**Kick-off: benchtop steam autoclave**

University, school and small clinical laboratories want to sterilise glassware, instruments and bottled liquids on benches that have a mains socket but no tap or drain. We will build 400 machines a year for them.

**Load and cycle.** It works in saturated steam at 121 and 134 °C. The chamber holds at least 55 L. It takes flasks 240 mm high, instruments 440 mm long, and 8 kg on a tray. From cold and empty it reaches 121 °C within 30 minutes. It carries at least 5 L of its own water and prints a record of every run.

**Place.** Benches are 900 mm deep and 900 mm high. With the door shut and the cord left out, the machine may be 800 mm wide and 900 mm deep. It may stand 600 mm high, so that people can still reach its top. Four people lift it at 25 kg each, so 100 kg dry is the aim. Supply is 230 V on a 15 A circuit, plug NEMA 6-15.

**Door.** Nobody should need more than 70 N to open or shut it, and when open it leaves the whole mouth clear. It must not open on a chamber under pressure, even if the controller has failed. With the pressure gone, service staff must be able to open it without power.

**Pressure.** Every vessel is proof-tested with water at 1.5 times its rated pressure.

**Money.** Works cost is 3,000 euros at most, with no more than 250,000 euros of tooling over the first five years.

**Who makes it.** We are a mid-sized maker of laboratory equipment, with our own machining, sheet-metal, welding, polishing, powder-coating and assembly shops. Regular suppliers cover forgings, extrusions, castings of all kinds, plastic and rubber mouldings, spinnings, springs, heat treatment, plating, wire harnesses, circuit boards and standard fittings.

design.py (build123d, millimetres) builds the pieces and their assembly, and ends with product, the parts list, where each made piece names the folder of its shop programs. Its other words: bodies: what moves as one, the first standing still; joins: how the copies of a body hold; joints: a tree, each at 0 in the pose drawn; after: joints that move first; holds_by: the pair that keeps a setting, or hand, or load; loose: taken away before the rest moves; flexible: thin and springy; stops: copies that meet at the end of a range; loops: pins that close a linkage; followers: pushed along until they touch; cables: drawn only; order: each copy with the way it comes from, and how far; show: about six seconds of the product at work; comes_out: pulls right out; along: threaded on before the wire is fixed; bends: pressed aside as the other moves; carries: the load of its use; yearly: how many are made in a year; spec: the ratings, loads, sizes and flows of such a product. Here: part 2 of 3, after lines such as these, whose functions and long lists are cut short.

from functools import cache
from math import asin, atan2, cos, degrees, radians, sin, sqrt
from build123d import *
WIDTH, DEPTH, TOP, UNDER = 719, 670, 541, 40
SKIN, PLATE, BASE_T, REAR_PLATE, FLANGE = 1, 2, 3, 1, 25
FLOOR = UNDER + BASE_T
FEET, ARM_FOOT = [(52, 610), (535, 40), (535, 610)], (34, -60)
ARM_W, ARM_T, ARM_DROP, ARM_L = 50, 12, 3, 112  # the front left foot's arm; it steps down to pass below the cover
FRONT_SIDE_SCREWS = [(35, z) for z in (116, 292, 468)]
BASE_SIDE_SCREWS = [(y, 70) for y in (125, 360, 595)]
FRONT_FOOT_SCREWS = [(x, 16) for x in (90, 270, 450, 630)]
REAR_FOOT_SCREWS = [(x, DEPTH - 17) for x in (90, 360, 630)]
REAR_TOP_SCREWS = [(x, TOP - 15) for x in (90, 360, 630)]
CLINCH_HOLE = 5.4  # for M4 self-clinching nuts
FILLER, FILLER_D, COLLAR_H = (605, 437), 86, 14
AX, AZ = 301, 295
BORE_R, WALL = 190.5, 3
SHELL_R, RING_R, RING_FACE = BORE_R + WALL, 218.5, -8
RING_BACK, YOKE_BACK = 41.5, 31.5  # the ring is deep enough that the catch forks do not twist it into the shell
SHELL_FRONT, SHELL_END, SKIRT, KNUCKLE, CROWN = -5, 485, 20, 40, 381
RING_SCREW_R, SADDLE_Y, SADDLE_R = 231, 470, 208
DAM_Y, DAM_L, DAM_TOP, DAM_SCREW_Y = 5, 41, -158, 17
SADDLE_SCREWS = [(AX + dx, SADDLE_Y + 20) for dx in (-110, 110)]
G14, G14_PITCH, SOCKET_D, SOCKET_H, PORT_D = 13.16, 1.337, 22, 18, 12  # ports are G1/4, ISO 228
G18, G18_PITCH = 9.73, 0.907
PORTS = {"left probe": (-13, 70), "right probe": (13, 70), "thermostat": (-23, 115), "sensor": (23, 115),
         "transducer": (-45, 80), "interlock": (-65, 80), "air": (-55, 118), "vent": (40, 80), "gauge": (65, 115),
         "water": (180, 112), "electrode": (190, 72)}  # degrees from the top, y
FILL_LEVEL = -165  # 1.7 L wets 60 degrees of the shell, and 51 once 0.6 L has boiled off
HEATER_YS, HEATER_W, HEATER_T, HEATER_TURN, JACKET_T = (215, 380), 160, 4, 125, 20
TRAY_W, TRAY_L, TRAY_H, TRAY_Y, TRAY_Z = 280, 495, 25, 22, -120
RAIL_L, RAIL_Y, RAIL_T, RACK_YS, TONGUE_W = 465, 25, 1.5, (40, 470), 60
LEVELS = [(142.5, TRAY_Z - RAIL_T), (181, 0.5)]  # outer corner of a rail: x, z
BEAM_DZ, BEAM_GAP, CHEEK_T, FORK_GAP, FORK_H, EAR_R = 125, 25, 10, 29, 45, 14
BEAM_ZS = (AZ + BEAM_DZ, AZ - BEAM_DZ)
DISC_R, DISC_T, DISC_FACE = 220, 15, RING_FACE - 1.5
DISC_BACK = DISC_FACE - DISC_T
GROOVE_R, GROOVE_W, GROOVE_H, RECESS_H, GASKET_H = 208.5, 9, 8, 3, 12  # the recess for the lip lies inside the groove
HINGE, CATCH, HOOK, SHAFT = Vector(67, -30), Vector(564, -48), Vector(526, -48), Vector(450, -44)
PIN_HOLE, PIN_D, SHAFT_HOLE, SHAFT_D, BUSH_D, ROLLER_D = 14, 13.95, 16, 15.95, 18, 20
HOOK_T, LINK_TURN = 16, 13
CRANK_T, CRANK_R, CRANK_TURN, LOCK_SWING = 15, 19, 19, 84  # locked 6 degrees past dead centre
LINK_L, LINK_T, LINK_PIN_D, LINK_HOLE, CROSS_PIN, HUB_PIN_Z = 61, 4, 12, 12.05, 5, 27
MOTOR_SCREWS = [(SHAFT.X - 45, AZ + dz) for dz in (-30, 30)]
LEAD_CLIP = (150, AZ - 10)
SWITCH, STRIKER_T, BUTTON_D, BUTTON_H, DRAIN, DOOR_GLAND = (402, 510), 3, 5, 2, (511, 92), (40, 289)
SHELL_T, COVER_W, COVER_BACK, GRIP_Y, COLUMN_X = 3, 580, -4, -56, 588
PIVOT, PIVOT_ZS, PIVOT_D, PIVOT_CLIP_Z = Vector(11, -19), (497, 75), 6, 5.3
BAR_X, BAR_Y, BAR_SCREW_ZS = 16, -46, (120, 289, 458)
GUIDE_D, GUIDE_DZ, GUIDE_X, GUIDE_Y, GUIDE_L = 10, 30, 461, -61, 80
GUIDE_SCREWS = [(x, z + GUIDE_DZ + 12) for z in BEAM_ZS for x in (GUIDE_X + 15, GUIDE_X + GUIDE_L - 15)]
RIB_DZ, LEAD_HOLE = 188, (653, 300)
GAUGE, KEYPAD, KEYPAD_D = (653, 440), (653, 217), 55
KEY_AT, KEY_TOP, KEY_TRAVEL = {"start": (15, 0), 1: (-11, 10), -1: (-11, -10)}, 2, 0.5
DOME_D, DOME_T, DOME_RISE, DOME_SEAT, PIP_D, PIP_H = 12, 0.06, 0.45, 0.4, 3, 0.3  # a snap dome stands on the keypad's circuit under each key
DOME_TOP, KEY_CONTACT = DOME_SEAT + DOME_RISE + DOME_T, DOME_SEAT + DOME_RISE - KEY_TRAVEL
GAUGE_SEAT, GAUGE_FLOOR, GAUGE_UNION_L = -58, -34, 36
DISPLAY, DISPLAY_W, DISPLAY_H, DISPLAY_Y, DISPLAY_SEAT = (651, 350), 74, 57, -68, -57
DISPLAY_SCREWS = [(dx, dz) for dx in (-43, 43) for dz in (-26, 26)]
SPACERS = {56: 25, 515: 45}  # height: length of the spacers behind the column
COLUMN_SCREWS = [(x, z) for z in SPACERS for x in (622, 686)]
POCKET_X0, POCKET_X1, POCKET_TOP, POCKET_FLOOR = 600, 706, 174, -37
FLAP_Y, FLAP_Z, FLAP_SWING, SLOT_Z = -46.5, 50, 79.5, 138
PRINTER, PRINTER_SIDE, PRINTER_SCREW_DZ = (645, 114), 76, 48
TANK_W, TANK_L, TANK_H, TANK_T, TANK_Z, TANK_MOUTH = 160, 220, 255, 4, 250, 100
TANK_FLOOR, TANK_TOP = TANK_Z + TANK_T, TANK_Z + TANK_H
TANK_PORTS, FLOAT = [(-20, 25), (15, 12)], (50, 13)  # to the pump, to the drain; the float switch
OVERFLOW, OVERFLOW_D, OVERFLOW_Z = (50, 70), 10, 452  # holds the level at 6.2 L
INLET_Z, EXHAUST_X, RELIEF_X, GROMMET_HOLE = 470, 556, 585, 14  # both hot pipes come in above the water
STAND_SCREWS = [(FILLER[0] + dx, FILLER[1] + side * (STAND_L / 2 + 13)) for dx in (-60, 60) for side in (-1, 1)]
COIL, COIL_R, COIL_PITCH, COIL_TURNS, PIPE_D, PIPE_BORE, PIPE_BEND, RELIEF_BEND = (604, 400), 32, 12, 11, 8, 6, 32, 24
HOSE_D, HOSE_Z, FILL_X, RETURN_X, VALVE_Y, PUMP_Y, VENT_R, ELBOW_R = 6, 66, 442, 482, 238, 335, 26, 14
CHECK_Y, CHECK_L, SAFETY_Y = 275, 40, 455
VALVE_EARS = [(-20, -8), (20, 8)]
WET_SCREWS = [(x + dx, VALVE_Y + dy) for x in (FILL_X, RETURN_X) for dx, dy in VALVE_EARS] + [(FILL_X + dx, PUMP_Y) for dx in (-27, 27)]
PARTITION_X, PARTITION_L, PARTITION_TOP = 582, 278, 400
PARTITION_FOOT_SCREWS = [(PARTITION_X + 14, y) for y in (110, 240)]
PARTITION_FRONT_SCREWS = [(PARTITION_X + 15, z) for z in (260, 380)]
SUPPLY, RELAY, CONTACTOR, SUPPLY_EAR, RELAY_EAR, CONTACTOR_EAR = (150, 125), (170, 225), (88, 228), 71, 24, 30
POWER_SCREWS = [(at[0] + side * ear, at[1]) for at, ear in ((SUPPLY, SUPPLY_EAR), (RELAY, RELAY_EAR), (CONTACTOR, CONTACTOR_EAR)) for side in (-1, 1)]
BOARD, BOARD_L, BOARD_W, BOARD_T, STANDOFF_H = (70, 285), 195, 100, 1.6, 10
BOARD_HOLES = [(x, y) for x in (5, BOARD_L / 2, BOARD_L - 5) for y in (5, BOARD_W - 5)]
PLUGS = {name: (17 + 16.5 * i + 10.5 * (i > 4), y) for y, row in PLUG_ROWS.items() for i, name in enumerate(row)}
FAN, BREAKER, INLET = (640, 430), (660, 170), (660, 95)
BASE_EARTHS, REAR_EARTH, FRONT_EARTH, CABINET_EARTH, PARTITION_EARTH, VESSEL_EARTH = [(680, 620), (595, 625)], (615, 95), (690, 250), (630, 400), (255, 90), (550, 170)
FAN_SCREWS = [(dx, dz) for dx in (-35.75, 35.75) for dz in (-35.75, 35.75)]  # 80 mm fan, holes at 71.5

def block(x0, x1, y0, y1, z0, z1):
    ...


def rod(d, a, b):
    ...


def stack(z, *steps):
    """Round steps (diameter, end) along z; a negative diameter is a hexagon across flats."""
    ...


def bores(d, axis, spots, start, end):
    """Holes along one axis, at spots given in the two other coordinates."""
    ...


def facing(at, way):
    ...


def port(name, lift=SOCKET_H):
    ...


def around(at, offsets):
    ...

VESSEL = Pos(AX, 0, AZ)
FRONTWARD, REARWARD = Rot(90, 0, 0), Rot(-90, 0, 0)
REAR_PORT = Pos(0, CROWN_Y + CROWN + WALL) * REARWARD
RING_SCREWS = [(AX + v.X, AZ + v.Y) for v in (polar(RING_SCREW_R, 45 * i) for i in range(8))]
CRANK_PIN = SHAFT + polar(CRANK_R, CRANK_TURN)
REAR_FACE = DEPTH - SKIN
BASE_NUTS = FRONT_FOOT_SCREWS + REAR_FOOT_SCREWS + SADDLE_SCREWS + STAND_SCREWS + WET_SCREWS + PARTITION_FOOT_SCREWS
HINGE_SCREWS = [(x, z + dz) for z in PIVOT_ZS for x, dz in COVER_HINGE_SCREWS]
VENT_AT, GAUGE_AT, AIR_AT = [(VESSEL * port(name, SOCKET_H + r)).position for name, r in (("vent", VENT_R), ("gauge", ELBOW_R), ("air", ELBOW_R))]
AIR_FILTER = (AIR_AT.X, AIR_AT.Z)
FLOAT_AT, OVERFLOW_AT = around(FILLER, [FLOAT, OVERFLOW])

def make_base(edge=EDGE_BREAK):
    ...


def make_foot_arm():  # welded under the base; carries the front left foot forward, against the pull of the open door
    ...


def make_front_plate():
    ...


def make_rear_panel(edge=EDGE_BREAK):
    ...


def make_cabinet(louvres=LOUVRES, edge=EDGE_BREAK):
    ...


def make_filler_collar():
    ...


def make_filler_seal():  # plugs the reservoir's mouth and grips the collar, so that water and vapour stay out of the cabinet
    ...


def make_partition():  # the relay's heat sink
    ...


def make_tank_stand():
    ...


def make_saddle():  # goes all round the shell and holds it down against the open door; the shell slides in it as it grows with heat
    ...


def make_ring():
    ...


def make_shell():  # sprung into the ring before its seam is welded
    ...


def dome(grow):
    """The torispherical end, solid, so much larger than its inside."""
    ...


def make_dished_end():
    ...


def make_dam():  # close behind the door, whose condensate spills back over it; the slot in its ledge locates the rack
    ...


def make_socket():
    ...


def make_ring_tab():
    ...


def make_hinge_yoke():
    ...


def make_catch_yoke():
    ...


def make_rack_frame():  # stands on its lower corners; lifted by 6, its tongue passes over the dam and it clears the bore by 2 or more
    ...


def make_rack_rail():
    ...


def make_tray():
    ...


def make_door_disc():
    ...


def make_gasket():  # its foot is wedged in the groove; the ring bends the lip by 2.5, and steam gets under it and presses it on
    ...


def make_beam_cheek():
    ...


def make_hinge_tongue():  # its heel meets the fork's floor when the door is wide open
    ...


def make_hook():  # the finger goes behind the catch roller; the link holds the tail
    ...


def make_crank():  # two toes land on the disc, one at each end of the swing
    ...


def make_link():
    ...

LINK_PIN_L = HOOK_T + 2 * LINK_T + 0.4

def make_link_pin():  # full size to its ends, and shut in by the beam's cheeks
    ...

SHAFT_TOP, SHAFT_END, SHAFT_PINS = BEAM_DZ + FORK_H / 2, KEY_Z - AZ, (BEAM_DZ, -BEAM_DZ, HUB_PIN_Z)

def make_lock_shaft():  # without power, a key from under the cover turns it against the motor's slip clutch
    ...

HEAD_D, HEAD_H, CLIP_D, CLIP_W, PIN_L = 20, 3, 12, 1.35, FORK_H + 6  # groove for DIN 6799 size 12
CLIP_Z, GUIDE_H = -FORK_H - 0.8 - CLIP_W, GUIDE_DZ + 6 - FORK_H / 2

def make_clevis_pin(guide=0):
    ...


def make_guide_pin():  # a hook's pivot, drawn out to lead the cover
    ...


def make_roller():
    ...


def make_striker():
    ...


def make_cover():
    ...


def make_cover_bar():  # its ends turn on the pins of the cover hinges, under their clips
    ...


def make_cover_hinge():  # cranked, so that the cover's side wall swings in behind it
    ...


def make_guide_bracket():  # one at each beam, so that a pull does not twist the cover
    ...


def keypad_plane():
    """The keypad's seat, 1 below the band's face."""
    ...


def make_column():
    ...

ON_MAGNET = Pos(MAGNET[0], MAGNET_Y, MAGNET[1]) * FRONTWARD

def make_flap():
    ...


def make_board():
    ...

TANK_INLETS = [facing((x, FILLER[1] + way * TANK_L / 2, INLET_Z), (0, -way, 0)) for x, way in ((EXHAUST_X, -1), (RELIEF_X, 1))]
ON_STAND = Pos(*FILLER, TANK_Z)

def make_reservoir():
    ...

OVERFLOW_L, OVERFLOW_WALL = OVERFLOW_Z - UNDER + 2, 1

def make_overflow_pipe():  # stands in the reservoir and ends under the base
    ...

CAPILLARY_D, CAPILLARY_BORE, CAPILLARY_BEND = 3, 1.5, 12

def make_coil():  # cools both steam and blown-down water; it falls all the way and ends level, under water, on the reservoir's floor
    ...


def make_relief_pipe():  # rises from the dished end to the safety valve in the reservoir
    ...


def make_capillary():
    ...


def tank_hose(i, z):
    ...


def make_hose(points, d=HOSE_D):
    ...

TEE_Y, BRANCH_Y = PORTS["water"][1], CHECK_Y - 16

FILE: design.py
HOSES = {
    "Suction hose": [*tank_hose(0, HOSE_Z), (FILL_X, tank_hose(0, 0)[0][1], HOSE_Z), (FILL_X, PUMP_Y + 45, HOSE_Z)],
    "Pump hose": [(FILL_X, PUMP_Y - 45, HOSE_Z), (FILL_X, VALVE_Y + 15, HOSE_Z)],
    "Fill hose": [(FILL_X, VALVE_Y - 15, HOSE_Z), (FILL_X, 174, HOSE_Z), (AX, 174, HOSE_Z), (AX, TEE_Y + 12, HOSE_Z)],
    "Chamber hose": [(AX, TEE_Y - 12, HOSE_Z), (AX, 48, HOSE_Z), (RETURN_X, 48, HOSE_Z), (RETURN_X, VALVE_Y - 15, HOSE_Z)],
    "Return hose": [(RETURN_X, VALVE_Y + 15, HOSE_Z), (RETURN_X, 302, HOSE_Z), (EXHAUST_X, 302, HOSE_Z), (EXHAUST_X, 302, 320),
                    (EXHAUST_X, BRANCH_Y, 420), (EXHAUST_X, BRANCH_Y, INLET_Z - 12)],
    "Drain hose": [*tank_hose(1, DRAIN[1]), (DRAIN[0], tank_hose(1, 0)[0][1], DRAIN[1]), (DRAIN[0], 14, DRAIN[1])],
    "Air hose": [AIR_AT + Vector(0, 6, 0), (AIR_AT.X, REAR_FACE - 12, AIR_AT.Z)],
}
VENT_HOSE = [VENT_AT + Vector(0, 14, 0), (VENT_AT.X, 170, VENT_AT.Z), (EXHAUST_X, 170, INLET_Z), (EXHAUST_X, BRANCH_Y - 12, INLET_Z)]


# Bought parts

def bought(solids, cuts=()):
    with BuildPart() as p:
        add(solids)
        if cuts:
            add(cuts, mode=Mode.SUBTRACT)
    return p.part


def make_screw(d, length, head_d, head_h, cross=False):
    with BuildPart() as p:
        add(stack(-length, (d, 0), (head_d, head_h)))
        fillet(p.edges().sort_by(Axis.Z)[-1], 0.7 * head_h)
        with BuildSketch(Plane.XY.offset(head_h)):
            if cross:
                with PolarLocations(0, 2, angular_range=180):
                    Rectangle(d, d / 5)
            else:
                RegularPolygon(0.36 * d, 6)
        extrude(amount=-0.6 * head_h, mode=Mode.SUBTRACT)
    return p.part


def make_nut(d, flats, high):
    return bought(stack(0, (-flats, high)), stack(0, (d, high)))


def make_sleeve(bore, *steps):
    return bought(stack(*steps), stack(-500, (bore, 500)))


def make_dowel(d, length):
    return stack(0, (d, length))


def make_spacer(length):  # female M4 on z = 0, a thread-forming stud at the far end
    return bought(stack(0, (-8, length), (4.2, length + 9)), stack(0, (4, 10)))


def make_lead_clip():  # a P-clip; its loop lies along x
    loop = lambda d: rod(d, (-6, 10, 3.5), (6, 10, 3.5))
    return bought([block(-6, 6, -6, 10, 0, 1), loop(7)], [loop(4), stack(0, (5.3, 1))])


def make_clip(groove, d, t):
    return bought(stack(0, (d, t)), [stack(0, (groove, t)), block(0, d, -groove * 5 / 12, groove * 5 / 12, 0, t)])


def make_cover_pin():  # groove for DIN 6799 size 5
    return stack(-1.5, (9, 0), (PIVOT_D, PIVOT_CLIP_Z), (5, PIVOT_CLIP_Z + 0.75), (PIVOT_D, 8))


def make_foot(top=58):
    return bought([stack(0, (32, 6), (10, 8), (-14, 20), (10, top)), Solid.make_cone(16, 8, 6, Plane.XY.offset(6))])


HEATER_LUG = Rot(0, HEATER_TURN + 12, 0) * Pos(0, 0, SHELL_R + 12)


def make_heater():  # a slit band, drawn tight by one screw; its winding is narrower than the water at its lowest
    box = Rot(0, HEATER_TURN, 0) * block(-18, 18, -22, 22, SHELL_R + 1, SHELL_R + 30)
    body = [rod(2 * (SHELL_R + HEATER_T), (0, -HEATER_W / 2, 0), (0, HEATER_W / 2, 0)), box, HEATER_LUG * block(-10, 10, -20, 20, -10, 6)]
    slit = [block(-2, 2, -HEATER_W, HEATER_W, -20, 10), rod(5.5, (0, 0, 0), (10, 0, 0)), rod(5, (0, 0, 0), (-10, 0, 0))]
    return bought(body, [rod(2 * SHELL_R, (0, -HEATER_W, 0), (0, HEATER_W, 0)), *[HEATER_LUG * cut for cut in slit]])


def make_jacket():
    grow, front = WALL + HEATER_T, RING_BACK + 4
    outer, inner = ([dome(g), rod(2 * (BORE_R + g), (0, front, 0), (0, SHELL_END, 0))] for g in (grow + JACKET_T, grow))
    gaps = [port(name, 0) * stack(-5, (40, 40)) for name in PORTS] + [REAR_PORT * stack(0, (40, 40)), block(-155, 155, SADDLE_Y - 2, SADDLE_Y + 5, -250, -130)]
    gaps += bores(2 * SADDLE_R + 2, 1, [(0, 0)], SADDLE_Y - 2, SADDLE_Y + 5)
    gaps += [Rot(0, HEATER_TURN, 0) * block(-20, 62, y - 24, y + 24, 150, 250) for y in HEATER_YS]
    return bought(outer, inner + gaps)


def make_strap():
    r = SHELL_R + HEATER_T + JACKET_T
    return make_sleeve(2 * r, 0, (2 * r + 1, 20))


def make_fitting(*steps, bore=0):
    """Screws into a G1/4 socket and seals on z = 0. On an adjustable stud, ISO 1179-3, the hexagon is a lock nut over an O-ring, so that it can point any way."""
    body = bought([stack(-10, (G14, 0), (-19, 7)), stack(7, *steps)])
    return bought(body, stack(-10, (bore, 99))) if bore else body


def make_sensor():
    return bought([make_fitting((14, 24)), stack(-SOCKET_H - WALL - 26, (8, -10))])


def make_electrode():  # sheathed up to its tip, which the water reaches at the fill level
    tip = abs(FILL_LEVEL / cos(radians(PORTS["electrode"][0]))) - SHELL_R - SOCKET_H
    return bought([make_fitting((10, 16)), stack(tip, (3, tip + 3), (8, -10))])


def make_strainer():  # pulls out of the chamber's floor for cleaning
    return bought(stack(-6, (PORT_D - 0.2, 0), (16, 10)), [stack(-6, (9, 9)), *[Rot(0, 0, a) * block(-9, 9, -2, 2, 0, 7) for a in (0, 90)]])


def make_safety_valve():  # blows sideways under the reservoir's top; a hook through the filler lifts its ring
    ring = Pos(0, 0, 42) * Rot(90, 0, 0) * Solid.make_torus(7, 1)
    return bought([make_fitting((18, 30), (4, 36)), ring], [stack(-10, (PIPE_BORE, 2)), rod(6, (-10, 0, 11), (10, 0, 11))])


def make_relief_union():
    return bought(make_fitting((-17, 24), bore=PIPE_BORE), stack(14, (PIPE_D, 24)))


def make_valve_holder():  # an elbow from the pipe along y to an upright G1/4 socket on z = 0
    return bought([stack(-22, (-19, 0)), rod(15, (0, 0, -12), (0, 24, -12))],
                  [stack(-15, (8, -11), (G14, 0)), rod(PIPE_BORE, (0, 0, -12), (0, 14, -12)), rod(PIPE_D, (0, 14, -12), (0, 24, -12))])


def make_elbow(d, bore, z, seat, *steps):
    """A fitting with a compression port toward +y, at the height z."""
    outlet = [rod(bore, (0, 0, z), (0, seat, z)), rod(d, (0, seat, z), (0, seat + 10, z))]
    return bought([make_fitting(*steps), rod(d + 7, (0, 0, z), (0, seat + 10, z))], [stack(-10, (bore + 2, z + bore / 2 + 1)), *outlet])


def make_gauge_union():  # screwed on the gauge's stem on the bench; its nut lies behind the front plate
    end = -20 - GAUGE_UNION_L
    return bought(stack(end, (-17, -11)), stack(end, (CAPILLARY_D, end + 8), (CAPILLARY_BORE, -20), (12, -11)))


def make_check_valve():  # a G1/4 socket on z = 0, the coil at its far end
    return bought(stack(-CHECK_L, (-19, 0)), stack(-CHECK_L, (PIPE_D, 10 - CHECK_L), (PIPE_BORE, -12), (G14, 0)))


def make_exhaust_tee():  # steam along its run, blown-down water up its branch
    z = CHECK_Y - BRANCH_Y
    branch = [rod(4, (0, 0, z), (0, -12, z)), rod(HOSE_D, (0, -12, z), (0, -22, z))]
    return bought([make_fitting((15, z + 22)), rod(13, (0, 0, z), (0, -22, z))], [stack(-10, (PIPE_BORE, z + 12), (PIPE_D, z + 22)), *branch])


def make_filter_holder():  # hose port inside the rear panel, G1/8 socket outside
    return bought(stack(-22, (12, 0), (-17, 10)), stack(-22, (HOSE_D, -12), (4, 2), (G18, 10)))


def make_air_filter():
    return make_sleeve(4, -7, (G18, 0), (12, 3), (50, 15))


def make_float_switch():  # flange and seal inside the reservoir; the float drops with less than 2.9 L
    return stack(-20, (12, 0), (-18, 4), (8, 74), (14, 76), (8, 108), (14, 110))


def union(z, half):
    """A run along y with a compression port for 6 mm hose at each end: body and bores."""
    return rod(13, (0, -half - 10, z), (0, half + 10, z)), [rod(4, (0, -half, z), (0, half, z))] + [rod(HOSE_D, (0, s * half, z), (0, s * (half + 10), z)) for s in (-1, 1)]


def make_tee():
    z = AZ - SHELL_R - SOCKET_H - HOSE_Z
    run, cuts = union(z, 12)
    return bought([make_fitting((15, z + 8)), run], cuts + [stack(-10, (5, z))])


def make_water_valve():
    z = HOSE_Z - FLOOR
    run, cuts = union(z, 15)
    body = [block(-25, 0, -14, -2, 0, 2), block(0, 25, 2, 14, 0, 2), block(-12, 12, -14, 14, 0, z + 10), stack(z + 10, (28, z + 46)), run]
    return bought(body, cuts + bores(4.5, 2, VALVE_EARS, 0, 2))


def make_pump():
    z = HOSE_Z - FLOOR
    run, cuts = union(z, 45)
    return bought([block(-33, 33, -12, 12, 0, 2), block(-20, 20, -30, 30, 2, z + 22), run], cuts + bores(4.5, 2, [(-27, 0), (27, 0)], 0, 2))


def make_bulkhead():  # flange and seal inside the reservoir, hose port below
    return bought(stack(-28, (12, 0), (-18, 4)), [stack(-28, (HOSE_D, -14 - TANK_T), (4, 4))])


def make_drain_valve():
    return bought(stack(-24, (12, 0), (-17, 7)), [stack(-24, (HOSE_D, -14), (4, -8), (8, 7))])


def make_drain_spout():  # a turn to the left lifts it off its seat; takes a hose of 8 bore
    return bought(stack(-8, (8, 8), (-12, 13), (8, 18), (9, 21), (8, 24), (9, 27)), [stack(-6, (5, 27)), rod(3, (-4, 0, -4), (4, 0, -4))])


def make_door_switch():
    return bought([stack(-14, (12, 0), (-17, 4), (9, 9)), stack(-34, (11, -14))], stack(-6, (6.1, 9)))


def make_switch_plunger():
    shank = -DISC_BACK - BUTTON_H - 3
    return bought([stack(0, (6, shank)), Pos(0, 0, shank) * Solid.make_sphere(3)])


def make_lock_motor():
    back = DISC_BACK - SHAFT.Y
    feet = [(x - SHAFT.X, z - AZ) for x, z in MOTOR_SCREWS]
    body = [block(-36, 24, -20, back, -20, 20), block(-54, -30, back - 4, back, -38, 38), rod(32, (-36, -3, 0), (-115, -3, 0)), rod(12, (-115, -3, 0), (-130, -3, 0))]  # the last is the lead's plug
    return bought(body, [stack(-20, (24.2, 20)), *bores(5.5, 1, feet, back - 4, back)])


def make_motor_hub():
    return bought(stack(-22, (24, HUB_PIN_Z + 7)), [stack(-22, (SHAFT_HOLE, 40)), rod(CROSS_PIN, (0, -12, HUB_PIN_Z), (0, 12, HUB_PIN_Z))])


def make_gauge():  # z = 0 is the cup's floor
    seat = GAUGE_FLOOR - GAUGE_SEAT
    case = stack(0, (40, seat), (42, seat + 5))
    return bought([fillet(case.edges().sort_by(Axis.Z)[0], 2), stack(-20, (12, 0))], [stack(seat + 1, (35, seat + 5)), stack(-20, (CAPILLARY_BORE, 0))])


def make_gauge_dial():
    ticks = [Rot(0, 0, 180 - 9 * i) * block(11.5 if i % 5 == 0 else 13.5, 16, -0.3, 0.3, 0, 1) for i in range(-5, 26)]
    return bought(stack(0, (35, 1)), ticks)


def make_gauge_needle():
    return bought([stack(0, (4, 1.5)), block(-14, 5, -0.5, 0.5, 0.8, 1.3)])


def make_display():
    glass = block(-DISPLAY_W / 2 + 1.5, DISPLAY_W / 2 - 1.5, -DISPLAY_H / 2 + 1.5, DISPLAY_H / 2 - 1.5, 0, DISPLAY_SEAT - DISPLAY_Y - 0.5)
    return bought([block(-47, 47, -31, 31, -1.6, 0), glass], bores(3.2, 2, DISPLAY_SCREWS, -2, 0))


def key_shape(key, grow=0):
    with BuildSketch() as s:
        with Locations(KEY_AT[key]):
            if key == "start":
                Circle(9.5 + grow)
            else:
                RegularPolygon(7.5 + 2 * grow, 3, rotation=90 * key)
    return s.face()


def make_keypad():  # laminated round its domes: each nest takes a 12 mm dome, whose rim stands on the common track and whose middle snaps onto the contact
    seams = [Rot(0, 0, a) * block(0, 28, -0.3, 0.3, 1.3, 1.5) for a in (60, 180, 300)]
    wells = [Pos(0, 0, DOME_TOP + PIP_H - KEY_TRAVEL) * Solid.extrude(key_shape(k, 0.1), (0, 0, KEY_TOP)) for k in KEY_AT]
    nests = [Pos(at) * stack(KEY_CONTACT, (DOME_D - 2, DOME_SEAT), (DOME_D + 0.3, DOME_TOP)) for at in KEY_AT.values()]
    return bought(stack(0, (KEYPAD_D, 1.5)), seams + wells + nests)


def make_key(key):  # the pip under it bears on the middle of its dome
    under = DOME_TOP + PIP_H
    return bought([Pos(0, 0, under) * Solid.extrude(key_shape(key), (0, 0, KEY_TOP - under)), Pos(KEY_AT[key]) * stack(DOME_TOP, (PIP_D, under))])


def make_snap_dome():  # makes the click and lifts the key again
    r = DOME_D / 2
    with BuildPart() as p:
        with BuildSketch(Plane.XZ):
            with BuildLine():
                for z in (0, DOME_T):
                    TangentArc((0, DOME_RISE + z), (r, z), tangent=(1, 0))
                Line((0, DOME_RISE), (0, DOME_RISE + DOME_T))
                Line((r, 0), (r, DOME_T))
            make_face()
        revolve(axis=Axis.Z)
    return p.part


def make_printer():  # takes a 57 mm roll; z = 0 is the pocket's floor
    s, slot = PRINTER_SIDE / 2, SLOT_Z - 2 - PRINTER[1]
    body = [block(-s, s, -s, s, -42, 0), block(-s - 3, s + 3, -s - 3, s + 3, 0, 12), block(-8, 8, -PRINTER_SCREW_DZ - 5, PRINTER_SCREW_DZ + 5, 0, 2)]
    return bought(body, [block(-29, 29, slot - 0.15, slot + 0.15, 0, 12), *bores(3.2, 2, [(0, side * PRINTER_SCREW_DZ) for side in (-1, 1)], 0, 2)])


def make_printout():
    z = SLOT_Z - 2
    with BuildPart() as p:
        with BuildSketch(Plane.YZ):
            with BuildLine():
                FilletPolyline((POCKET_FLOOR - 1, z), (-80, z), (-96, 1), (-20, 1), (-14, 34), radius=(10, 38, 24))
                offset(amount=0.1, side=Side.BOTH)
            make_face()
        extrude(amount=28.5, both=True)
    return p.part


def make_unit(length, width, high, ear):
    return bought([block(-length / 2, length / 2, -width / 2, width / 2, 0, high), block(-ear - 5, ear + 5, -8, 8, 0, 2)], bores(4.5, 2, [(-ear, 0), (ear, 0)], 0, 2))


def make_fan():
    frame = bought(block(-40, 40, -40, 40, 0, 25), [stack(0, (76, 25)), *bores(3.8, 2, FAN_SCREWS, 0, 25)])
    return bought([frame, stack(2, (32, 25))] + [Rot(0, 0, a) * block(-39, 39, -1.5, 1.5, 22, 25) for a in (0, 90)])


def make_breaker():
    return bought([block(-16, 16, -20, 20, -45, 0), stack(0, (12, 11), (5, 26))])


def make_plug():
    return bought([stack(0, (14, 15), (34, 45)), block(-12, -5.6, 3, 4.5, 45, 62), block(5.6, 12, 3, 4.5, 45, 62), rod(4.8, (0, -8, 45), (0, -8, 65))])


def on_floor(spots, z):
    return [Pos(x, y, z) for x, y in spots]


def on_front(spots, y, turn=FRONTWARD):
    return [Pos(x, y, z) * turn for x, z in spots]


def on_partition(spots, lift):
    return [Plane((PARTITION_X + PLATE + lift, y, z), (0, 1, 0), (1, 0, 0)).location for y, z in spots]


def at_beams(at, dz=0, turn=0):
    return [Pos(at.X, at.Y, z + dz) * Rot(0, 0, turn) for z in BEAM_ZS]


SIDE_SCREWS = FRONT_SIDE_SCREWS + BASE_SIDE_SCREWS
FLOOR_SCREWS = (on_floor(FRONT_FOOT_SCREWS + STAND_SCREWS + PARTITION_FOOT_SCREWS + WET_SCREWS, FLOOR + PLATE)
                + on_floor(SADDLE_SCREWS, FLOOR + WALL) + on_floor(REAR_FOOT_SCREWS, FLOOR + REAR_PLATE))
PANEL_SCREWS = on_front(PARTITION_FRONT_SCREWS, 0) + on_partition(POWER_SCREWS, 2) + on_front(REAR_TOP_SCREWS, DEPTH, REARWARD)
inside_walls = lambda spots, t: [facing((x, y, z), (way, 0, 0)) for x, way in ((SKIN + t, 1), (WIDTH - SKIN - t, -1)) for y, z in spots]
CLINCH_NUTS = {"Base-1": [facing((x, y, UNDER), (0, 0, -1)) for x, y in BASE_NUTS] + inside_walls(BASE_SIDE_SCREWS, BASE_T),
               "Front plate-1": inside_walls(FRONT_SIDE_SCREWS, PLATE),
               "Partition-1": on_front(PARTITION_FRONT_SCREWS, 2 * PLATE, REARWARD) + [facing((PARTITION_X, y, z), (-1, 0, 0)) for y, z in POWER_SCREWS],
               "Rear panel-1": on_front(REAR_TOP_SCREWS, REAR_FACE - REAR_PLATE)}
PANEL_NUTS = (on_front([SWITCH, DRAIN, DOOR_GLAND], PLATE, REARWARD) + on_floor(around(FILLER, [*TANK_PORTS, FLOAT]), TANK_Z - PLATE - 6)
              + on_front([BREAKER], REAR_FACE, REARWARD) + on_front([GAUGE], GAUGE_FLOOR + SHELL_T, REARWARD) + on_front([AIR_FILTER], REAR_FACE - REAR_PLATE))
PINS = at_beams(HINGE, FORK_H / 2) + at_beams(CATCH, FORK_H / 2) + at_beams(HOOK, FORK_H / 2)
ON_SHAFT = Pos(SHAFT.X, SHAFT.Y, AZ) * Rot(0, 0, CRANK_TURN)
ON_GAUGE = on_front([GAUGE], GAUGE_FLOOR)[0]
ON_BOARD = on_partition([BOARD], STANDOFF_H - PLATE)[0]
ON_CHECK = on_front([(EXHAUST_X, INLET_Z)], CHECK_Y)[0]
ON_HOLDER = Pos(RELIEF_X, SAFETY_Y, INLET_Z + 12)
PROBES = [(AX + side * (LEVELS[1][0] - RAIL_T - 4), 300, AZ + LEVELS[1][1] + RAIL_T + 2.5) for side in (-1, 1)]
EARTH_POINTS = [*[("Base-1", at, BASE_T) for at in on_floor(BASE_EARTHS, FLOOR)], ("Rear panel-1", on_front([REAR_EARTH], REAR_FACE - REAR_PLATE)[0], REAR_PLATE),
                ("Front plate-1", on_front([FRONT_EARTH], PLATE, REARWARD)[0], PLATE), ("Partition-1", on_partition([PARTITION_EARTH], 0)[0], PLATE),
                ("Cabinet-1", facing((SKIN, *CABINET_EARTH), (1, 0, 0)), SKIN), ("Catch yoke-1", on_front([VESSEL_EARTH], YOKE_BACK, REARWARD)[0], 0)]
PLUG_AT = Vector(560, DEPTH + 130, 17)

if __name__ == "__main__":
    m4, m5, thin_nut, foot_nut = make_screw(4, 8, 7.6, 2.2), make_screw(5, 12, 9.5, 2.75), make_nut(12, 18, 6), make_nut(10, 16, 8.4)
    side_screw, board_screw = make_screw(4, 8, 8, 3.1, True), make_screw(3, 6, 5.6, 2.4, True)
    small_screw, cover_screw = make_screw(2.9, 9.5, 5.5, 2.4, True), make_screw(3.5, 9.5, 6.6, 2.9, True)
    fan_screw, clinch_nut = make_screw(4.8, 13, 9.1, 4, True), make_sleeve(4, -0.9, (CLINCH_HOLE, 0), (7.9, 2))
    foot, socket, tab, frame, rail, cheek, tongue = make_foot(), make_socket(), make_ring_tab(), make_rack_frame(), make_rack_rail(), make_beam_cheek(), make_hinge_tongue()
    hook, crank, link, pin, roller, clip, cover_hinge = make_hook(), make_crank(), make_link(), make_clevis_pin(), make_roller(), make_clip(CLIP_D, 23, 1.3), make_cover_hinge()
    heater, strap, bulkhead, valve, gland = make_heater(), make_strap(), make_bulkhead(), make_water_valve(), make_fitting((-14, 18))
    bush, standoff = make_sleeve(PIN_HOLE, -1, (24, 0), (BUSH_D + 0.04, BEAM_GAP)), make_sleeve(3, 0, (4.2, STANDOFF_H))  # the bushes are sized after pressing
    assembly = Compound(children=[
        make_base(),  # Base-1
        make_front_plate(),  # Front plate-1
        make_rear_panel(),  # Rear panel-1
        make_cabinet(),  # Cabinet-1
        make_partition(),  # Partition-1
        make_saddle(),  # Saddle-1
        Pos(*FILLER, FLOOR) * make_tank_stand(),  # Tank stand-1
        Pos(*FILLER, TOP) * make_filler_collar(),  # Filler collar-1
        *[at * foot for at in on_floor(FEET, 0)],  # Foot
        *[at * foot_nut for at in on_floor(FEET, UNDER - 8.4)],  # Foot nut
        *[at * make_nut(10, 17, 8) for at in on_floor(FEET, FLOOR)],  # Weld nut
        Pos(*ARM_FOOT, UNDER - ARM_T) * make_foot_arm(),  # Foot arm-1
        Pos(*ARM_FOOT, 0) * make_foot(36),  # Front foot-1
        Pos(*ARM_FOOT, UNDER - ARM_T - 5) * make_nut(10, 16, 5),  # Front foot nut-1
        *[at * m4 for at in FLOOR_SCREWS],  # Floor screw
        *[at * m4 for at in PANEL_SCREWS],  # Panel screw
        *[at * clinch_nut for places in CLINCH_NUTS.values() for at in places],  # Clinch nut
        *[at * thin_nut for at in PANEL_NUTS],  # Panel nut
        *[facing((x, y, z), (way, 0, 0)) * side_screw for x, way in ((WIDTH, 1), (0, -1)) for y, z in SIDE_SCREWS],  # Cabinet screw
        VESSEL * make_ring(),  # Ring-1
        VESSEL * make_shell(),  # Shell-1
        VESSEL * make_dished_end(),  # Dished end-1
        VESSEL * Pos(0, DAM_Y) * make_dam(),  # Dam-1
        VESSEL * Pos(0, DAM_SCREW_Y, DAM_TOP) * m4,  # Dam screw-1
        VESSEL * make_hinge_yoke(),  # Hinge yoke-1
        VESSEL * make_catch_yoke(),  # Catch yoke-1
        *[VESSEL * Rot(0, a, 0) * Pos(RING_SCREW_R, PLATE) * REARWARD * tab for a in (-90, 90)],  # Ring tab
        *[VESSEL * at * socket for at in [port(name, 0) for name in PORTS] + [REAR_PORT]],  # Socket
        *[at * m5 for at in on_front(RING_SCREWS, 0)],  # Ring screw
        *[VESSEL * Pos(0, y) * heater for y in HEATER_YS],  # Heater
        *[VESSEL * Pos(0, y) * HEATER_LUG * facing((10, 0, 0), (1, 0, 0)) * make_screw(5, 20, 9.5, 2.75) for y in HEATER_YS],  # Heater screw
        VESSEL * make_jacket(),  # Jacket-1
        *[VESSEL * Pos(0, y) * REARWARD * strap for y in (160, 420)],  # Jacket strap
        *[VESSEL * port(name) * gland for name in ("left probe", "right probe")],  # Probe gland
        *[facing(at, (0, 1, 0)) * make_dowel(5, 90) for at in PROBES],  # Load probe
        VESSEL * port("thermostat") * make_sensor(),  # Thermostat-1
        VESSEL * port("sensor") * make_sensor(),  # Chamber sensor-1
        VESSEL * port("transducer") * make_fitting((22, 55)),  # Transducer-1
        VESSEL * port("interlock") * make_fitting((24, 50)),  # Pressure switch-1
        VESSEL * port("air") * make_elbow(HOSE_D, 4, ELBOW_R, 6, (16, 34)),  # Air valve-1
        VESSEL * port("vent") * make_elbow(PIPE_D, PIPE_BORE, VENT_R, 14, (18, 14), (24, 38), (30, 76)),  # Vent valve-1
        VESSEL * port("gauge") * make_elbow(CAPILLARY_D, 2, ELBOW_R, 6, (14, 21)),  # Gauge elbow-1
        VESSEL * port("water") * make_tee(),  # Water tee-1
        VESSEL * port("electrode") * make_electrode(),  # Electrode-1
        VESSEL * Pos(0, TEE_Y, 0.15 - BORE_R) * make_strainer(),  # Strainer-1
        VESSEL * REAR_PORT * Pos(0, 0, SOCKET_H) * make_relief_union(),  # Relief union-1
        make_relief_pipe(),  # Relief pipe-1
        ON_HOLDER * make_valve_holder(),  # Valve holder-1
        ON_HOLDER * make_safety_valve(),  # Safety valve-1
        *[VESSEL * Pos(0, y) * frame for y in RACK_YS],  # Rack frame
        *[VESSEL * Pos(s * x, RAIL_Y + RAIL_L * (s < 0), z) * Rot(0, 0, 90 * s) * rail for x, z in LEVELS for s in (-1, 1)],  # Rack rail
        VESSEL * Pos(-TRAY_W / 2, TRAY_Y, TRAY_Z) * make_tray(),  # Tray-1
        VESSEL * make_door_disc(),  # Door disc-1
        VESSEL * Pos(0, DISC_FACE - GROOVE_H) * REARWARD * make_gasket(),  # Gasket-1
        *[Pos(0, 0, z + dz) * cheek for z in BEAM_ZS for dz in (BEAM_GAP / 2, -BEAM_GAP / 2 - CHEEK_T)],  # Beam cheek
        *[at * tongue for at in at_beams(HINGE)],  # Hinge tongue
        *[at * bush for at in at_beams(HINGE, -BEAM_GAP / 2)],  # Hinge bush
        *[at * make_sleeve(14.1, 0, (20, 1)) for dz in (-FORK_GAP / 2, FORK_GAP / 2 - 1.5) for at in at_beams(HINGE, dz)],  # Hinge shim
        *[at * pin for at in PINS[:4]],  # Clevis pin
        *[at * make_guide_pin() for at in PINS[4:]],  # Guide pin
        *[at * Pos(0, 0, CLIP_Z) * Rot(0, 0, 90) * clip for at in PINS],  # Clip
        *[at * roller for at in at_beams(CATCH, -FORK_GAP / 2)],  # Roller
        *[at * hook for at in at_beams(HOOK)],  # Hook
        *[at * crank for at in at_beams(SHAFT, 0, CRANK_TURN)],  # Crank

        *[at * Pos(0, 0, s * (LINK_PIN_L - LINK_T) / 2) * link for at in at_beams(CRANK_PIN, 0, LINK_TURN) for s in (1, -1)],  # Link
        *[at * Pos(x, 0) * make_link_pin() for at in at_beams(CRANK_PIN, 0, LINK_TURN) for x in (0, LINK_L)],  # Link pin
        ON_SHAFT * make_lock_shaft(),  # Lock shaft-1
        *[ON_SHAFT * Pos(0, 12, z) * FRONTWARD * make_sleeve(3, 0, (CROSS_PIN + 0.06, 24)) for z in SHAFT_PINS],  # Cross pin
        Pos(SHAFT.X, SHAFT.Y, AZ) * make_lock_motor(),  # Lock motor-1
        ON_SHAFT * make_motor_hub(),  # Motor hub-1
        *[at * m5 for at in on_front(MOTOR_SCREWS, DISC_BACK - 4)],  # Door screw
        on_front([LEAD_CLIP], DISC_BACK)[0] * make_lead_clip(),  # Lead clip-1
        on_front([LEAD_CLIP], DISC_BACK - 1)[0] * make_screw(5, 8, 9.5, 2.75),  # Clip screw-1
        on_front([LEAD_HOLE], 0, REARWARD)[0] * make_sleeve(22.5, -1.6, (28, 0), (24.8, PLATE + 0.2), (25.8, PLATE + 2), (24.8, 10)),  # Grommet-1
        on_front([SWITCH], DISC_BACK)[0] * Rot(0, 0, degrees(atan2(SWITCH[1] - AZ, SWITCH[0] - AX))) * make_striker(),  # Striker-1
        on_front([SWITCH], DISC_BACK, REARWARD)[0] * stack(-STRIKER_T, (BUTTON_D + 0.04, 0), (10, BUTTON_H)),  # Striker button-1
        on_front([SWITCH], 0)[0] * make_door_switch(),  # Door switch-1
        on_front([SWITCH], 0)[0] * make_switch_plunger(),  # Switch plunger-1
        on_front([DOOR_GLAND], 0)[0] * make_sleeve(5, -8, (12, 0), (-15, 3.5), (12, 5.5), (16.7, 22)),  # Door gland-1
        make_cover(),  # Cover-1
        make_cover_bar(),  # Cover bar-1
        *[Pos(0, 0, z) * cover_hinge for z in PIVOT_ZS],  # Cover hinge
        *[at * make_screw(4, 10, 7.6, 2.2) for at in on_front(HINGE_SCREWS, -3)],  # Hinge screw
        *[at * make_nut(4, 7, 3.2) for at in on_front(HINGE_SCREWS, PLATE, REARWARD)],  # Hinge nut
        *[Pos(PIVOT.X, PIVOT.Y, z) * make_cover_pin() for z in PIVOT_ZS],  # Cover pin
        *[Pos(PIVOT.X, PIVOT.Y, z + PIVOT_CLIP_Z) * Rot(0, 0, -90) * make_clip(5, 11, 0.7) for z in PIVOT_ZS],  # Cover clip
        *[at * make_guide_bracket() for at in at_beams(Vector(GUIDE_X, GUIDE_Y), GUIDE_DZ)],  # Guide bracket
        *[at * cover_screw for at in on_front([(BAR_X, z) for z in BAR_SCREW_ZS], BAR_Y + PLATE, REARWARD) + on_front(GUIDE_SCREWS, GUIDE_Y + PLATE, REARWARD)],  # Cover screw
        make_column(),  # Column-1
        *[Pos(x, 0, z) * FRONTWARD * make_spacer(SPACERS[z]) for x, z in COLUMN_SCREWS[:2]],  # Short spacer
        *[Pos(x, 0, z) * FRONTWARD * make_spacer(SPACERS[z]) for x, z in COLUMN_SCREWS[2:]],  # Long spacer
        *[at * m4 for at in on_front(COLUMN_SCREWS, PLATE, REARWARD)],  # Column screw
        make_flap(),  # Flap-1
        *[facing((x, FLAP_Y, FLAP_Z), (way, 0, 0)) * make_dowel(3, 20) for x, way in ((COLUMN_X + 1, 1), (WIDTH - 1, -1))],  # Flap pin
        ON_MAGNET * make_dowel(6, 3),  # Magnet-1
        ON_MAGNET * stack(-2, (12, 0)),  # Keeper-1
        ON_GAUGE * make_gauge(),  # Gauge-1
        ON_GAUGE * make_gauge_union(),  # Gauge union-1
        ON_GAUGE * Pos(0, 0, GAUGE_FLOOR - GAUGE_SEAT + 1) * make_gauge_dial(),  # Gauge dial-1
        ON_GAUGE * Pos(0, 0, GAUGE_FLOOR - GAUGE_SEAT + 2) * make_gauge_needle(),  # Gauge needle-1
        on_front([DISPLAY], DISPLAY_SEAT)[0] * make_display(),  # Display-1
        keypad_plane().location * make_keypad(),  # Keypad-1
        keypad_plane().location * make_key("start"),  # Start key-1
        *[keypad_plane().location * at * make_key(1) for at in (Pos(), Pos(-22, 0) * Rot(0, 0, 180))],  # Arrow key
        *[keypad_plane().location * at * make_snap_dome() for at in on_floor(KEY_AT.values(), DOME_SEAT)],  # Snap dome
        on_front([PRINTER], POCKET_FLOOR)[0] * make_printer(),  # Printer-1
        Pos(PRINTER[0], 0) * make_printout(),  # Printout-1
        *[at * small_screw for at in on_front(around(DISPLAY, DISPLAY_SCREWS), DISPLAY_SEAT + 1.6, REARWARD) + on_front(around(PRINTER, [(0, -PRINTER_SCREW_DZ), (0, PRINTER_SCREW_DZ)]), POCKET_FLOOR - 2)],  # Small screw
        ON_STAND * make_reservoir(),  # Reservoir-1
        Pos(*FILLER, TANK_TOP) * make_filler_seal(),  # Filler seal-1
        *[at * bulkhead for at in on_floor(around(FILLER, TANK_PORTS), TANK_FLOOR)],  # Bulkhead
        *[at * make_sleeve(PIPE_D - 0.4, -2, (18, 0), (GROMMET_HOLE + 0.4, TANK_T), (GROMMET_HOLE + 1.6, TANK_T + 1.5)) for at in TANK_INLETS],  # Tank grommet
        Pos(*FLOAT_AT, TANK_FLOOR) * make_float_switch(),  # Float switch-1
        Pos(*FLOAT_AT, TANK_FLOOR) * make_sleeve(8.6, 76, (24, 100)),  # Float-1
        Pos(*OVERFLOW_AT, TANK_FLOOR) * make_sleeve(OVERFLOW_D, -28, (16, 0), (-22, 4)),  # Overflow gland-1
        Pos(*OVERFLOW_AT, OVERFLOW_Z - OVERFLOW_L) * make_overflow_pipe(),  # Overflow pipe-1
        make_coil(),  # Coil-1
        ON_CHECK * make_check_valve(),  # Check valve-1
        ON_CHECK * make_exhaust_tee(),  # Exhaust tee-1
        on_front([AIR_FILTER], REAR_FACE, REARWARD)[0] * make_filter_holder(),  # Filter holder-1
        on_front([AIR_FILTER], REAR_FACE + 10, REARWARD)[0] * make_air_filter(),  # Air filter-1
        make_capillary(),  # Capillary-1
        *[Pos(x, VALVE_Y, FLOOR) * valve for x in (FILL_X, RETURN_X)],  # Water valve
        Pos(FILL_X, PUMP_Y, FLOOR) * make_pump(),  # Pump-1
        on_front([DRAIN], 0)[0] * make_drain_valve(),  # Drain valve-1
        on_front([DRAIN], 0)[0] * make_drain_spout(),  # Drain spout-1
        make_hose(HOSES["Suction hose"]),  # Suction hose-1
        make_hose(HOSES["Pump hose"]),  # Pump hose-1
        make_hose(HOSES["Fill hose"]),  # Fill hose-1
        make_hose(HOSES["Chamber hose"]),  # Chamber hose-1
        make_hose(HOSES["Return hose"]),  # Return hose-1
        make_hose(HOSES["Drain hose"]),  # Drain hose-1
        make_hose(HOSES["Air hose"]),  # Air hose-1
        make_hose(VENT_HOSE, PIPE_D),  # Vent hose-1
        ON_BOARD * make_board(),  # Board-1
        *[at * standoff for at in on_partition(around(BOARD, BOARD_HOLES), -PLATE)],  # Standoff
        *[ON_BOARD * Pos(x, y, BOARD_T) * board_screw for x, y in BOARD_HOLES],  # Board screw
        on_partition([SUPPLY], 0)[0] * make_unit(129, 97, 30, SUPPLY_EAR),  # Power supply-1
        on_partition([RELAY], 0)[0] * make_unit(38, 45, 26, RELAY_EAR),  # Relay-1
        on_partition([CONTACTOR], 0)[0] * make_unit(48, 34, 50, CONTACTOR_EAR),  # Contactor-1
        on_front([FAN], REAR_FACE - REAR_PLATE)[0] * make_fan(),  # Fan-1
        *[at * fan_screw for at in on_front(around(FAN, FAN_SCREWS), REAR_FACE, REARWARD)],  # Fan screw
        on_front([BREAKER], REAR_FACE - REAR_PLATE, REARWARD)[0] * make_breaker(),  # Breaker-1
        on_front([INLET], REAR_FACE, REARWARD)[0] * make_sleeve(9, -8, (16, 0), (-19, 3.5), (15.2, 5.5), (21.2, 25)),  # Cord gland-1
        *[at * make_nut(16, 24, 8) for at in on_front([INLET], REAR_FACE - REAR_PLATE) + on_floor([OVERFLOW_AT], TANK_Z - PLATE - 8)],  # Gland nut
        *[at * Pos(0, 0, -t) * make_dowel(4, 12) for _, at, t in EARTH_POINTS[:-1]],  # Earth stud
        EARTH_POINTS[-1][1] * make_dowel(4, 12),  # Weld stud-1
        *[at * make_sleeve(4.3, 0, (8, 0.5)) for _, at, _ in EARTH_POINTS],  # Earth washer
        *[at * Pos(0, 0, 0.5) * make_nut(4, 7, 3.2) for _, at, _ in EARTH_POINTS],  # Earth nut
        facing(PLUG_AT, (-1, 0, 0)) * make_plug(),  # Plug-1
    ])


def copies(name, count, first=1):
    return [f"{name}-{i}" for i in range(first, first + count)]


def made(folder, material, finish, **more):
    return {"folder": folder, "material": material, "finish": finish, **more}


def thread(male, d, pitch, z0, z1):
    return {"male": male, "d": d, "pitch": pitch, "from": [0, 0, z0], "to": [0, 0, z1]}


def unit(name, finish, material, grams, *threads, **more):
    return {"bought": name, "finish": finish, "material": material, "grams": grams, **({"threads": list(threads)} if threads else {}), **more}


def put(names, way, travel=60, *then):
    """The way out, and any further straight moves after it."""
    return {"put": [names] if isinstance(names, str) else names, **({"path": [list(Vector(way) * travel), *then]} if then else {"from": list(way), "travel": travel})}


def laid(name, how):
    return {"put": [name], "in_place": how}


def earthed(i):
    """Steps for one earth point: stud, washer and nut."""
    _, at, t = EARTH_POINTS[i - 1]
    way = Plane(at).z_dir
    return [put(f"Earth stud-{i}", -way, 15) if t else put("Weld stud-1", way, 15), put(f"Earth washer-{i}", way, 15), put(f"Earth nut-{i}", way, 15)]


def fitted(sheet):
    """Steps for a sheet with its clinch nuts and earth points."""
    nuts = [put(name, Plane(at).z_dir, 8) for name, host, at in CLINCHED if host == sheet]
    return [{"put": [sheet]}, *nuts, *[step for i, point in enumerate(EARTH_POINTS, 1) if point[0] == sheet for step in earthed(i)]]


def outward(name):
    return tuple(Plane(port(name)).z_dir)


def on_port(name, x, y, z):
    return (VESSEL * port(name) * Pos(x, y, z)).position


def on_board(name):
    """A core's way up from its plug on the board."""
    return [(ON_BOARD * Pos(*PLUGS[name], z)).position for z in (BOARD_T, 24)]


def wire(d, finish, *points, door=0):
    """A cable in straight runs with round corners; its last corners may ride on the door."""
    points, through = [Vector(p) for p in points], []
    for i, (a, b) in enumerate(zip(points, points[1:])):
        way = (b - a).normalized()
        ease = way * min(25, 0.4 * (b - a).length)
        for k, at in ((i, a + ease if i else a), (i + 1, b - ease if i < len(points) - 2 else b)):
            through.append(["door" if k >= len(points) - door else "frame", list(at), list(way)])
    return {"d": d, "finish": finish, "through": through}


X, Y, Z, NX, NY, NZ = (1, 0, 0), (0, 1, 0), (0, 0, 1), (-1, 0, 0), (0, -1, 0), (0, 0, -1)
WHITE, PAINT, STEEL, BLACK = "#f2f1ec plastic", "#f2f1ec paint", "stainless steel", "black plastic"
S304, S316, S420, DC01, COVER_PLASTIC = "stainless steel 304", "stainless steel 316", "stainless steel 420", "steel DC01", "PC-ABS V0"
G14_MALE = thread(True, G14, G14_PITCH, 0, -10)
KEYS, HOSE, GAUGE_UNIT = "membrane keypad with three nickel-plated snap domes, 3.5 N", "PTFE hose 6 x 4", "panel pressure gauge 40 mm, -1 to 5 bar"
MOTOR = "worm gear motor 24 V 10 W for oven doors, 150 C, self-locking, with a plug for its lead, limit switches and a 6 Nm slip clutch in its hub"
DOOR_SWITCH, DRAIN_VALVE, FLOAT_SWITCH = "plunger switch M12 24 V, 5.5 overtravel", "bleed valve M12 with hose spout", "upright float switch M12 24 V, 100 C, with EPDM seal"
LIVE, NEUTRAL, GROUND, LEAD = "brown silicone rubber", "blue silicone rubber", "green silicone rubber", "black rubber"
DRY, REAR_SOCKET = PARTITION_X + PLATE, f"Socket-{len(PORTS) + 1}"
PORT_FITTINGS = [*copies("Probe gland", 2), *[f"{name}-1" for name in (
    "Thermostat", "Chamber sensor", "Transducer", "Pressure switch", "Air valve", "Vent valve", "Gauge elbow", "Water tee", "Electrode")]]
BREAKER_TABS = [(BREAKER[0] + dx, REAR_FACE - REAR_PLATE - 45, BREAKER[1] + dz) for dz in (-12, 12) for dx in (-8, 8)]
HEATER_TABS = [[(VESSEL * Rot(0, HEATER_TURN, 0) * Pos(0, y + dy, SHELL_R + h)).position for h in (30, 42)] for y in HEATER_YS for dy in (-10, 10)]
CLINCHED = [(f"Clinch nut-{i}", *place) for i, place in enumerate([(host, at) for host, places in CLINCH_NUTS.items() for at in places], 1)]
CORD_STUD, BASE_STUD, REAR_STUD, FRONT_STUD, PARTITION_STUD, CABINET_STUD, VESSEL_STUD = [(at * Pos(0, 0, 12 - t)).position for _, at, t in EARTH_POINTS]
CORD_END = (INLET[0], DEPTH - 14, INLET[1])
LIVE_IN, LIVE_OUT, NEUTRAL_IN, NEUTRAL_OUT = [[(DRY + h, CONTACTOR[0] + dy, CONTACTOR[1] + dz) for h in (50, 66)] for dz in (9, -9) for dy in (0, 16)]
lead = lambda name, *points, **more: wire(3, LEAD, *on_board(name), *points, **more)
over = lambda y: [(DRY + 20, y, PARTITION_TOP + 12), (PARTITION_X - 15, y, PARTITION_TOP + 22)]
behind = lambda z: [(DRY + 45, PARTITION_L, z), (PARTITION_X - 10, PARTITION_L + 14, z)]
CABLES = [
    wire(9, LEAD, PLUG_AT, (610, DEPTH + 125, 15), (INLET[0], DEPTH + 90, 55), (INLET[0], DEPTH + 50, INLET[1]), CORD_END),
    wire(3, LIVE, CORD_END, (650, 612, 125), (652, 606, 155), BREAKER_TABS[0]),
    wire(3, NEUTRAL, CORD_END, (670, 612, 125), (668, 606, 155), BREAKER_TABS[1]),
    wire(3, GROUND, CORD_END, (675, 630, 75), CORD_STUD),
    wire(3, GROUND, BASE_STUD, (598, 625, 75), (REAR_EARTH[0], 635, REAR_EARTH[1]), REAR_STUD),
    wire(3, GROUND, BASE_STUD, (575, 632, 70), (60, 635, 75), (35, 630, 380), CABINET_STUD),
    wire(3, GROUND, BASE_STUD, (610, 612, 70), (700, 595, 70), (700, 280, 70), (DRY + 35, 258, 88), PARTITION_STUD),
    wire(3, GROUND, PARTITION_STUD, (DRY + 45, 245, 90), (DRY + 48, 205, 90), (DRY + 30, 205, 90)),
    wire(3, GROUND, PARTITION_STUD, (680, 240, 100), (695, 50, 230), FRONT_STUD),
    wire(3, GROUND, PARTITION_STUD, *behind(80), (555, 250, 75), (555, 80, 160), VESSEL_STUD),
    wire(3, LIVE, BREAKER_TABS[2], (660, 600, 182), (700, 570, 150), (700, 300, 150), (DRY + 45, 205, 150), (DRY + 30, 205, 150)),
    wire(3, NEUTRAL, BREAKER_TABS[3], (672, 604, 182), (706, 570, 130), (706, 300, 130), (DRY + 45, 205, 130), (DRY + 30, 205, 130)),
    wire(3, LIVE, BREAKER_TABS[2], (655, 600, 190), (700, 570, 236), (700, 120, 236), *LIVE_IN[::-1]),
    wire(3, NEUTRAL, BREAKER_TABS[3], (674, 600, 190), (706, 570, 218), (706, 120, 218), *NEUTRAL_IN[::-1]),
    wire(3, LIVE, *LIVE_OUT, (DRY + 50, 182, 232), (DRY + 26, 182, 238)),
    wire(3, LIVE, (DRY + 26, 158, 238), (DRY + 55, 165, 245), *behind(250), (568, 270, 290), (540, 225, 410), (490, 205, 490), (330, 150, 530), on_port("thermostat", 4, 0, 36), on_port("thermostat", 4, 0, 24)),
    wire(3, LIVE, on_port("thermostat", -4, 0, 24), on_port("thermostat", -4, 0, 36), (330, 165, 532), (500, 215, 450), (545, 205, 280), *HEATER_TABS[0][::-1]),
    wire(3, LIVE, *HEATER_TABS[0], (506, 290, 150), *HEATER_TABS[2][::-1]),
    wire(3, NEUTRAL, *HEATER_TABS[1], (500, 300, 138), *HEATER_TABS[3][::-1]),
    wire(3, NEUTRAL, *HEATER_TABS[1], (545, 270, 160), *behind(170)[::-1], (DRY + 70, 200, 200), *NEUTRAL_OUT[::-1]),
    lead("supply", (DRY + 85, 100, 262), (DRY + 85, 95, 160), (DRY + 30, 95, 150)),
    lead("contactor", (DRY + 66, 80, 262), (DRY + 64, 72, CONTACTOR[1]), (DRY + 50, 72, CONTACTOR[1])),
    lead("relay", (DRY + 42, 150, 215), (DRY + 26, 158, 212)),
    lead("fan", (660, 270, 310), (700, 320, 380), (700, 560, 400), (680, REAR_FACE - 14, 400)),
    lead("fill", *behind(200), (565, 280, 170), (505, 270, 125), (FILL_X + 20, 262, 112), (FILL_X, VALVE_Y + 14, 105)),
    lead("return", *behind(190), (565, 270, 150), (520, 245, 115), (RETURN_X + 14, VALVE_Y, 105)),
    lead("pump", *behind(180), (560, 282, 150), (495, 295, 110), (FILL_X, PUMP_Y - 15, 105), (FILL_X, PUMP_Y - 15, FLOOR + 45)),
    lead("float", (670, 270, 270), (698, 300, 205), (698, FLOAT_AT[1], 205), (*FLOAT_AT, 210), (*FLOAT_AT, TANK_FLOOR - 20)),
    lead("electrode", *behind(100), (565, 270, 60), (545, 140, 50), (265, 140, 50), on_port("electrode", 0, 6, 30), on_port("electrode", 0, 0, 16)),
    lead("vent", (DRY + 50, 160, 350), *over(125), on_port("vent", 0, 40, 62), on_port("vent", 0, 15, 62)),
    lead("interlock", *over(205), (450, 200, 528), (150, 180, 522), (45, 125, 450), on_port("interlock", 0, 0, 68), on_port("interlock", 0, 0, 50)),
    lead("sensor", *over(215), (470, 200, 515), on_port("sensor", 0, 5, 36), on_port("sensor", 0, 0, 24)),
    lead("transducer", *over(190), (450, 190, 525), (170, 140, 525), on_port("transducer", 0, 0, 75), on_port("transducer", 0, 0, 55)),
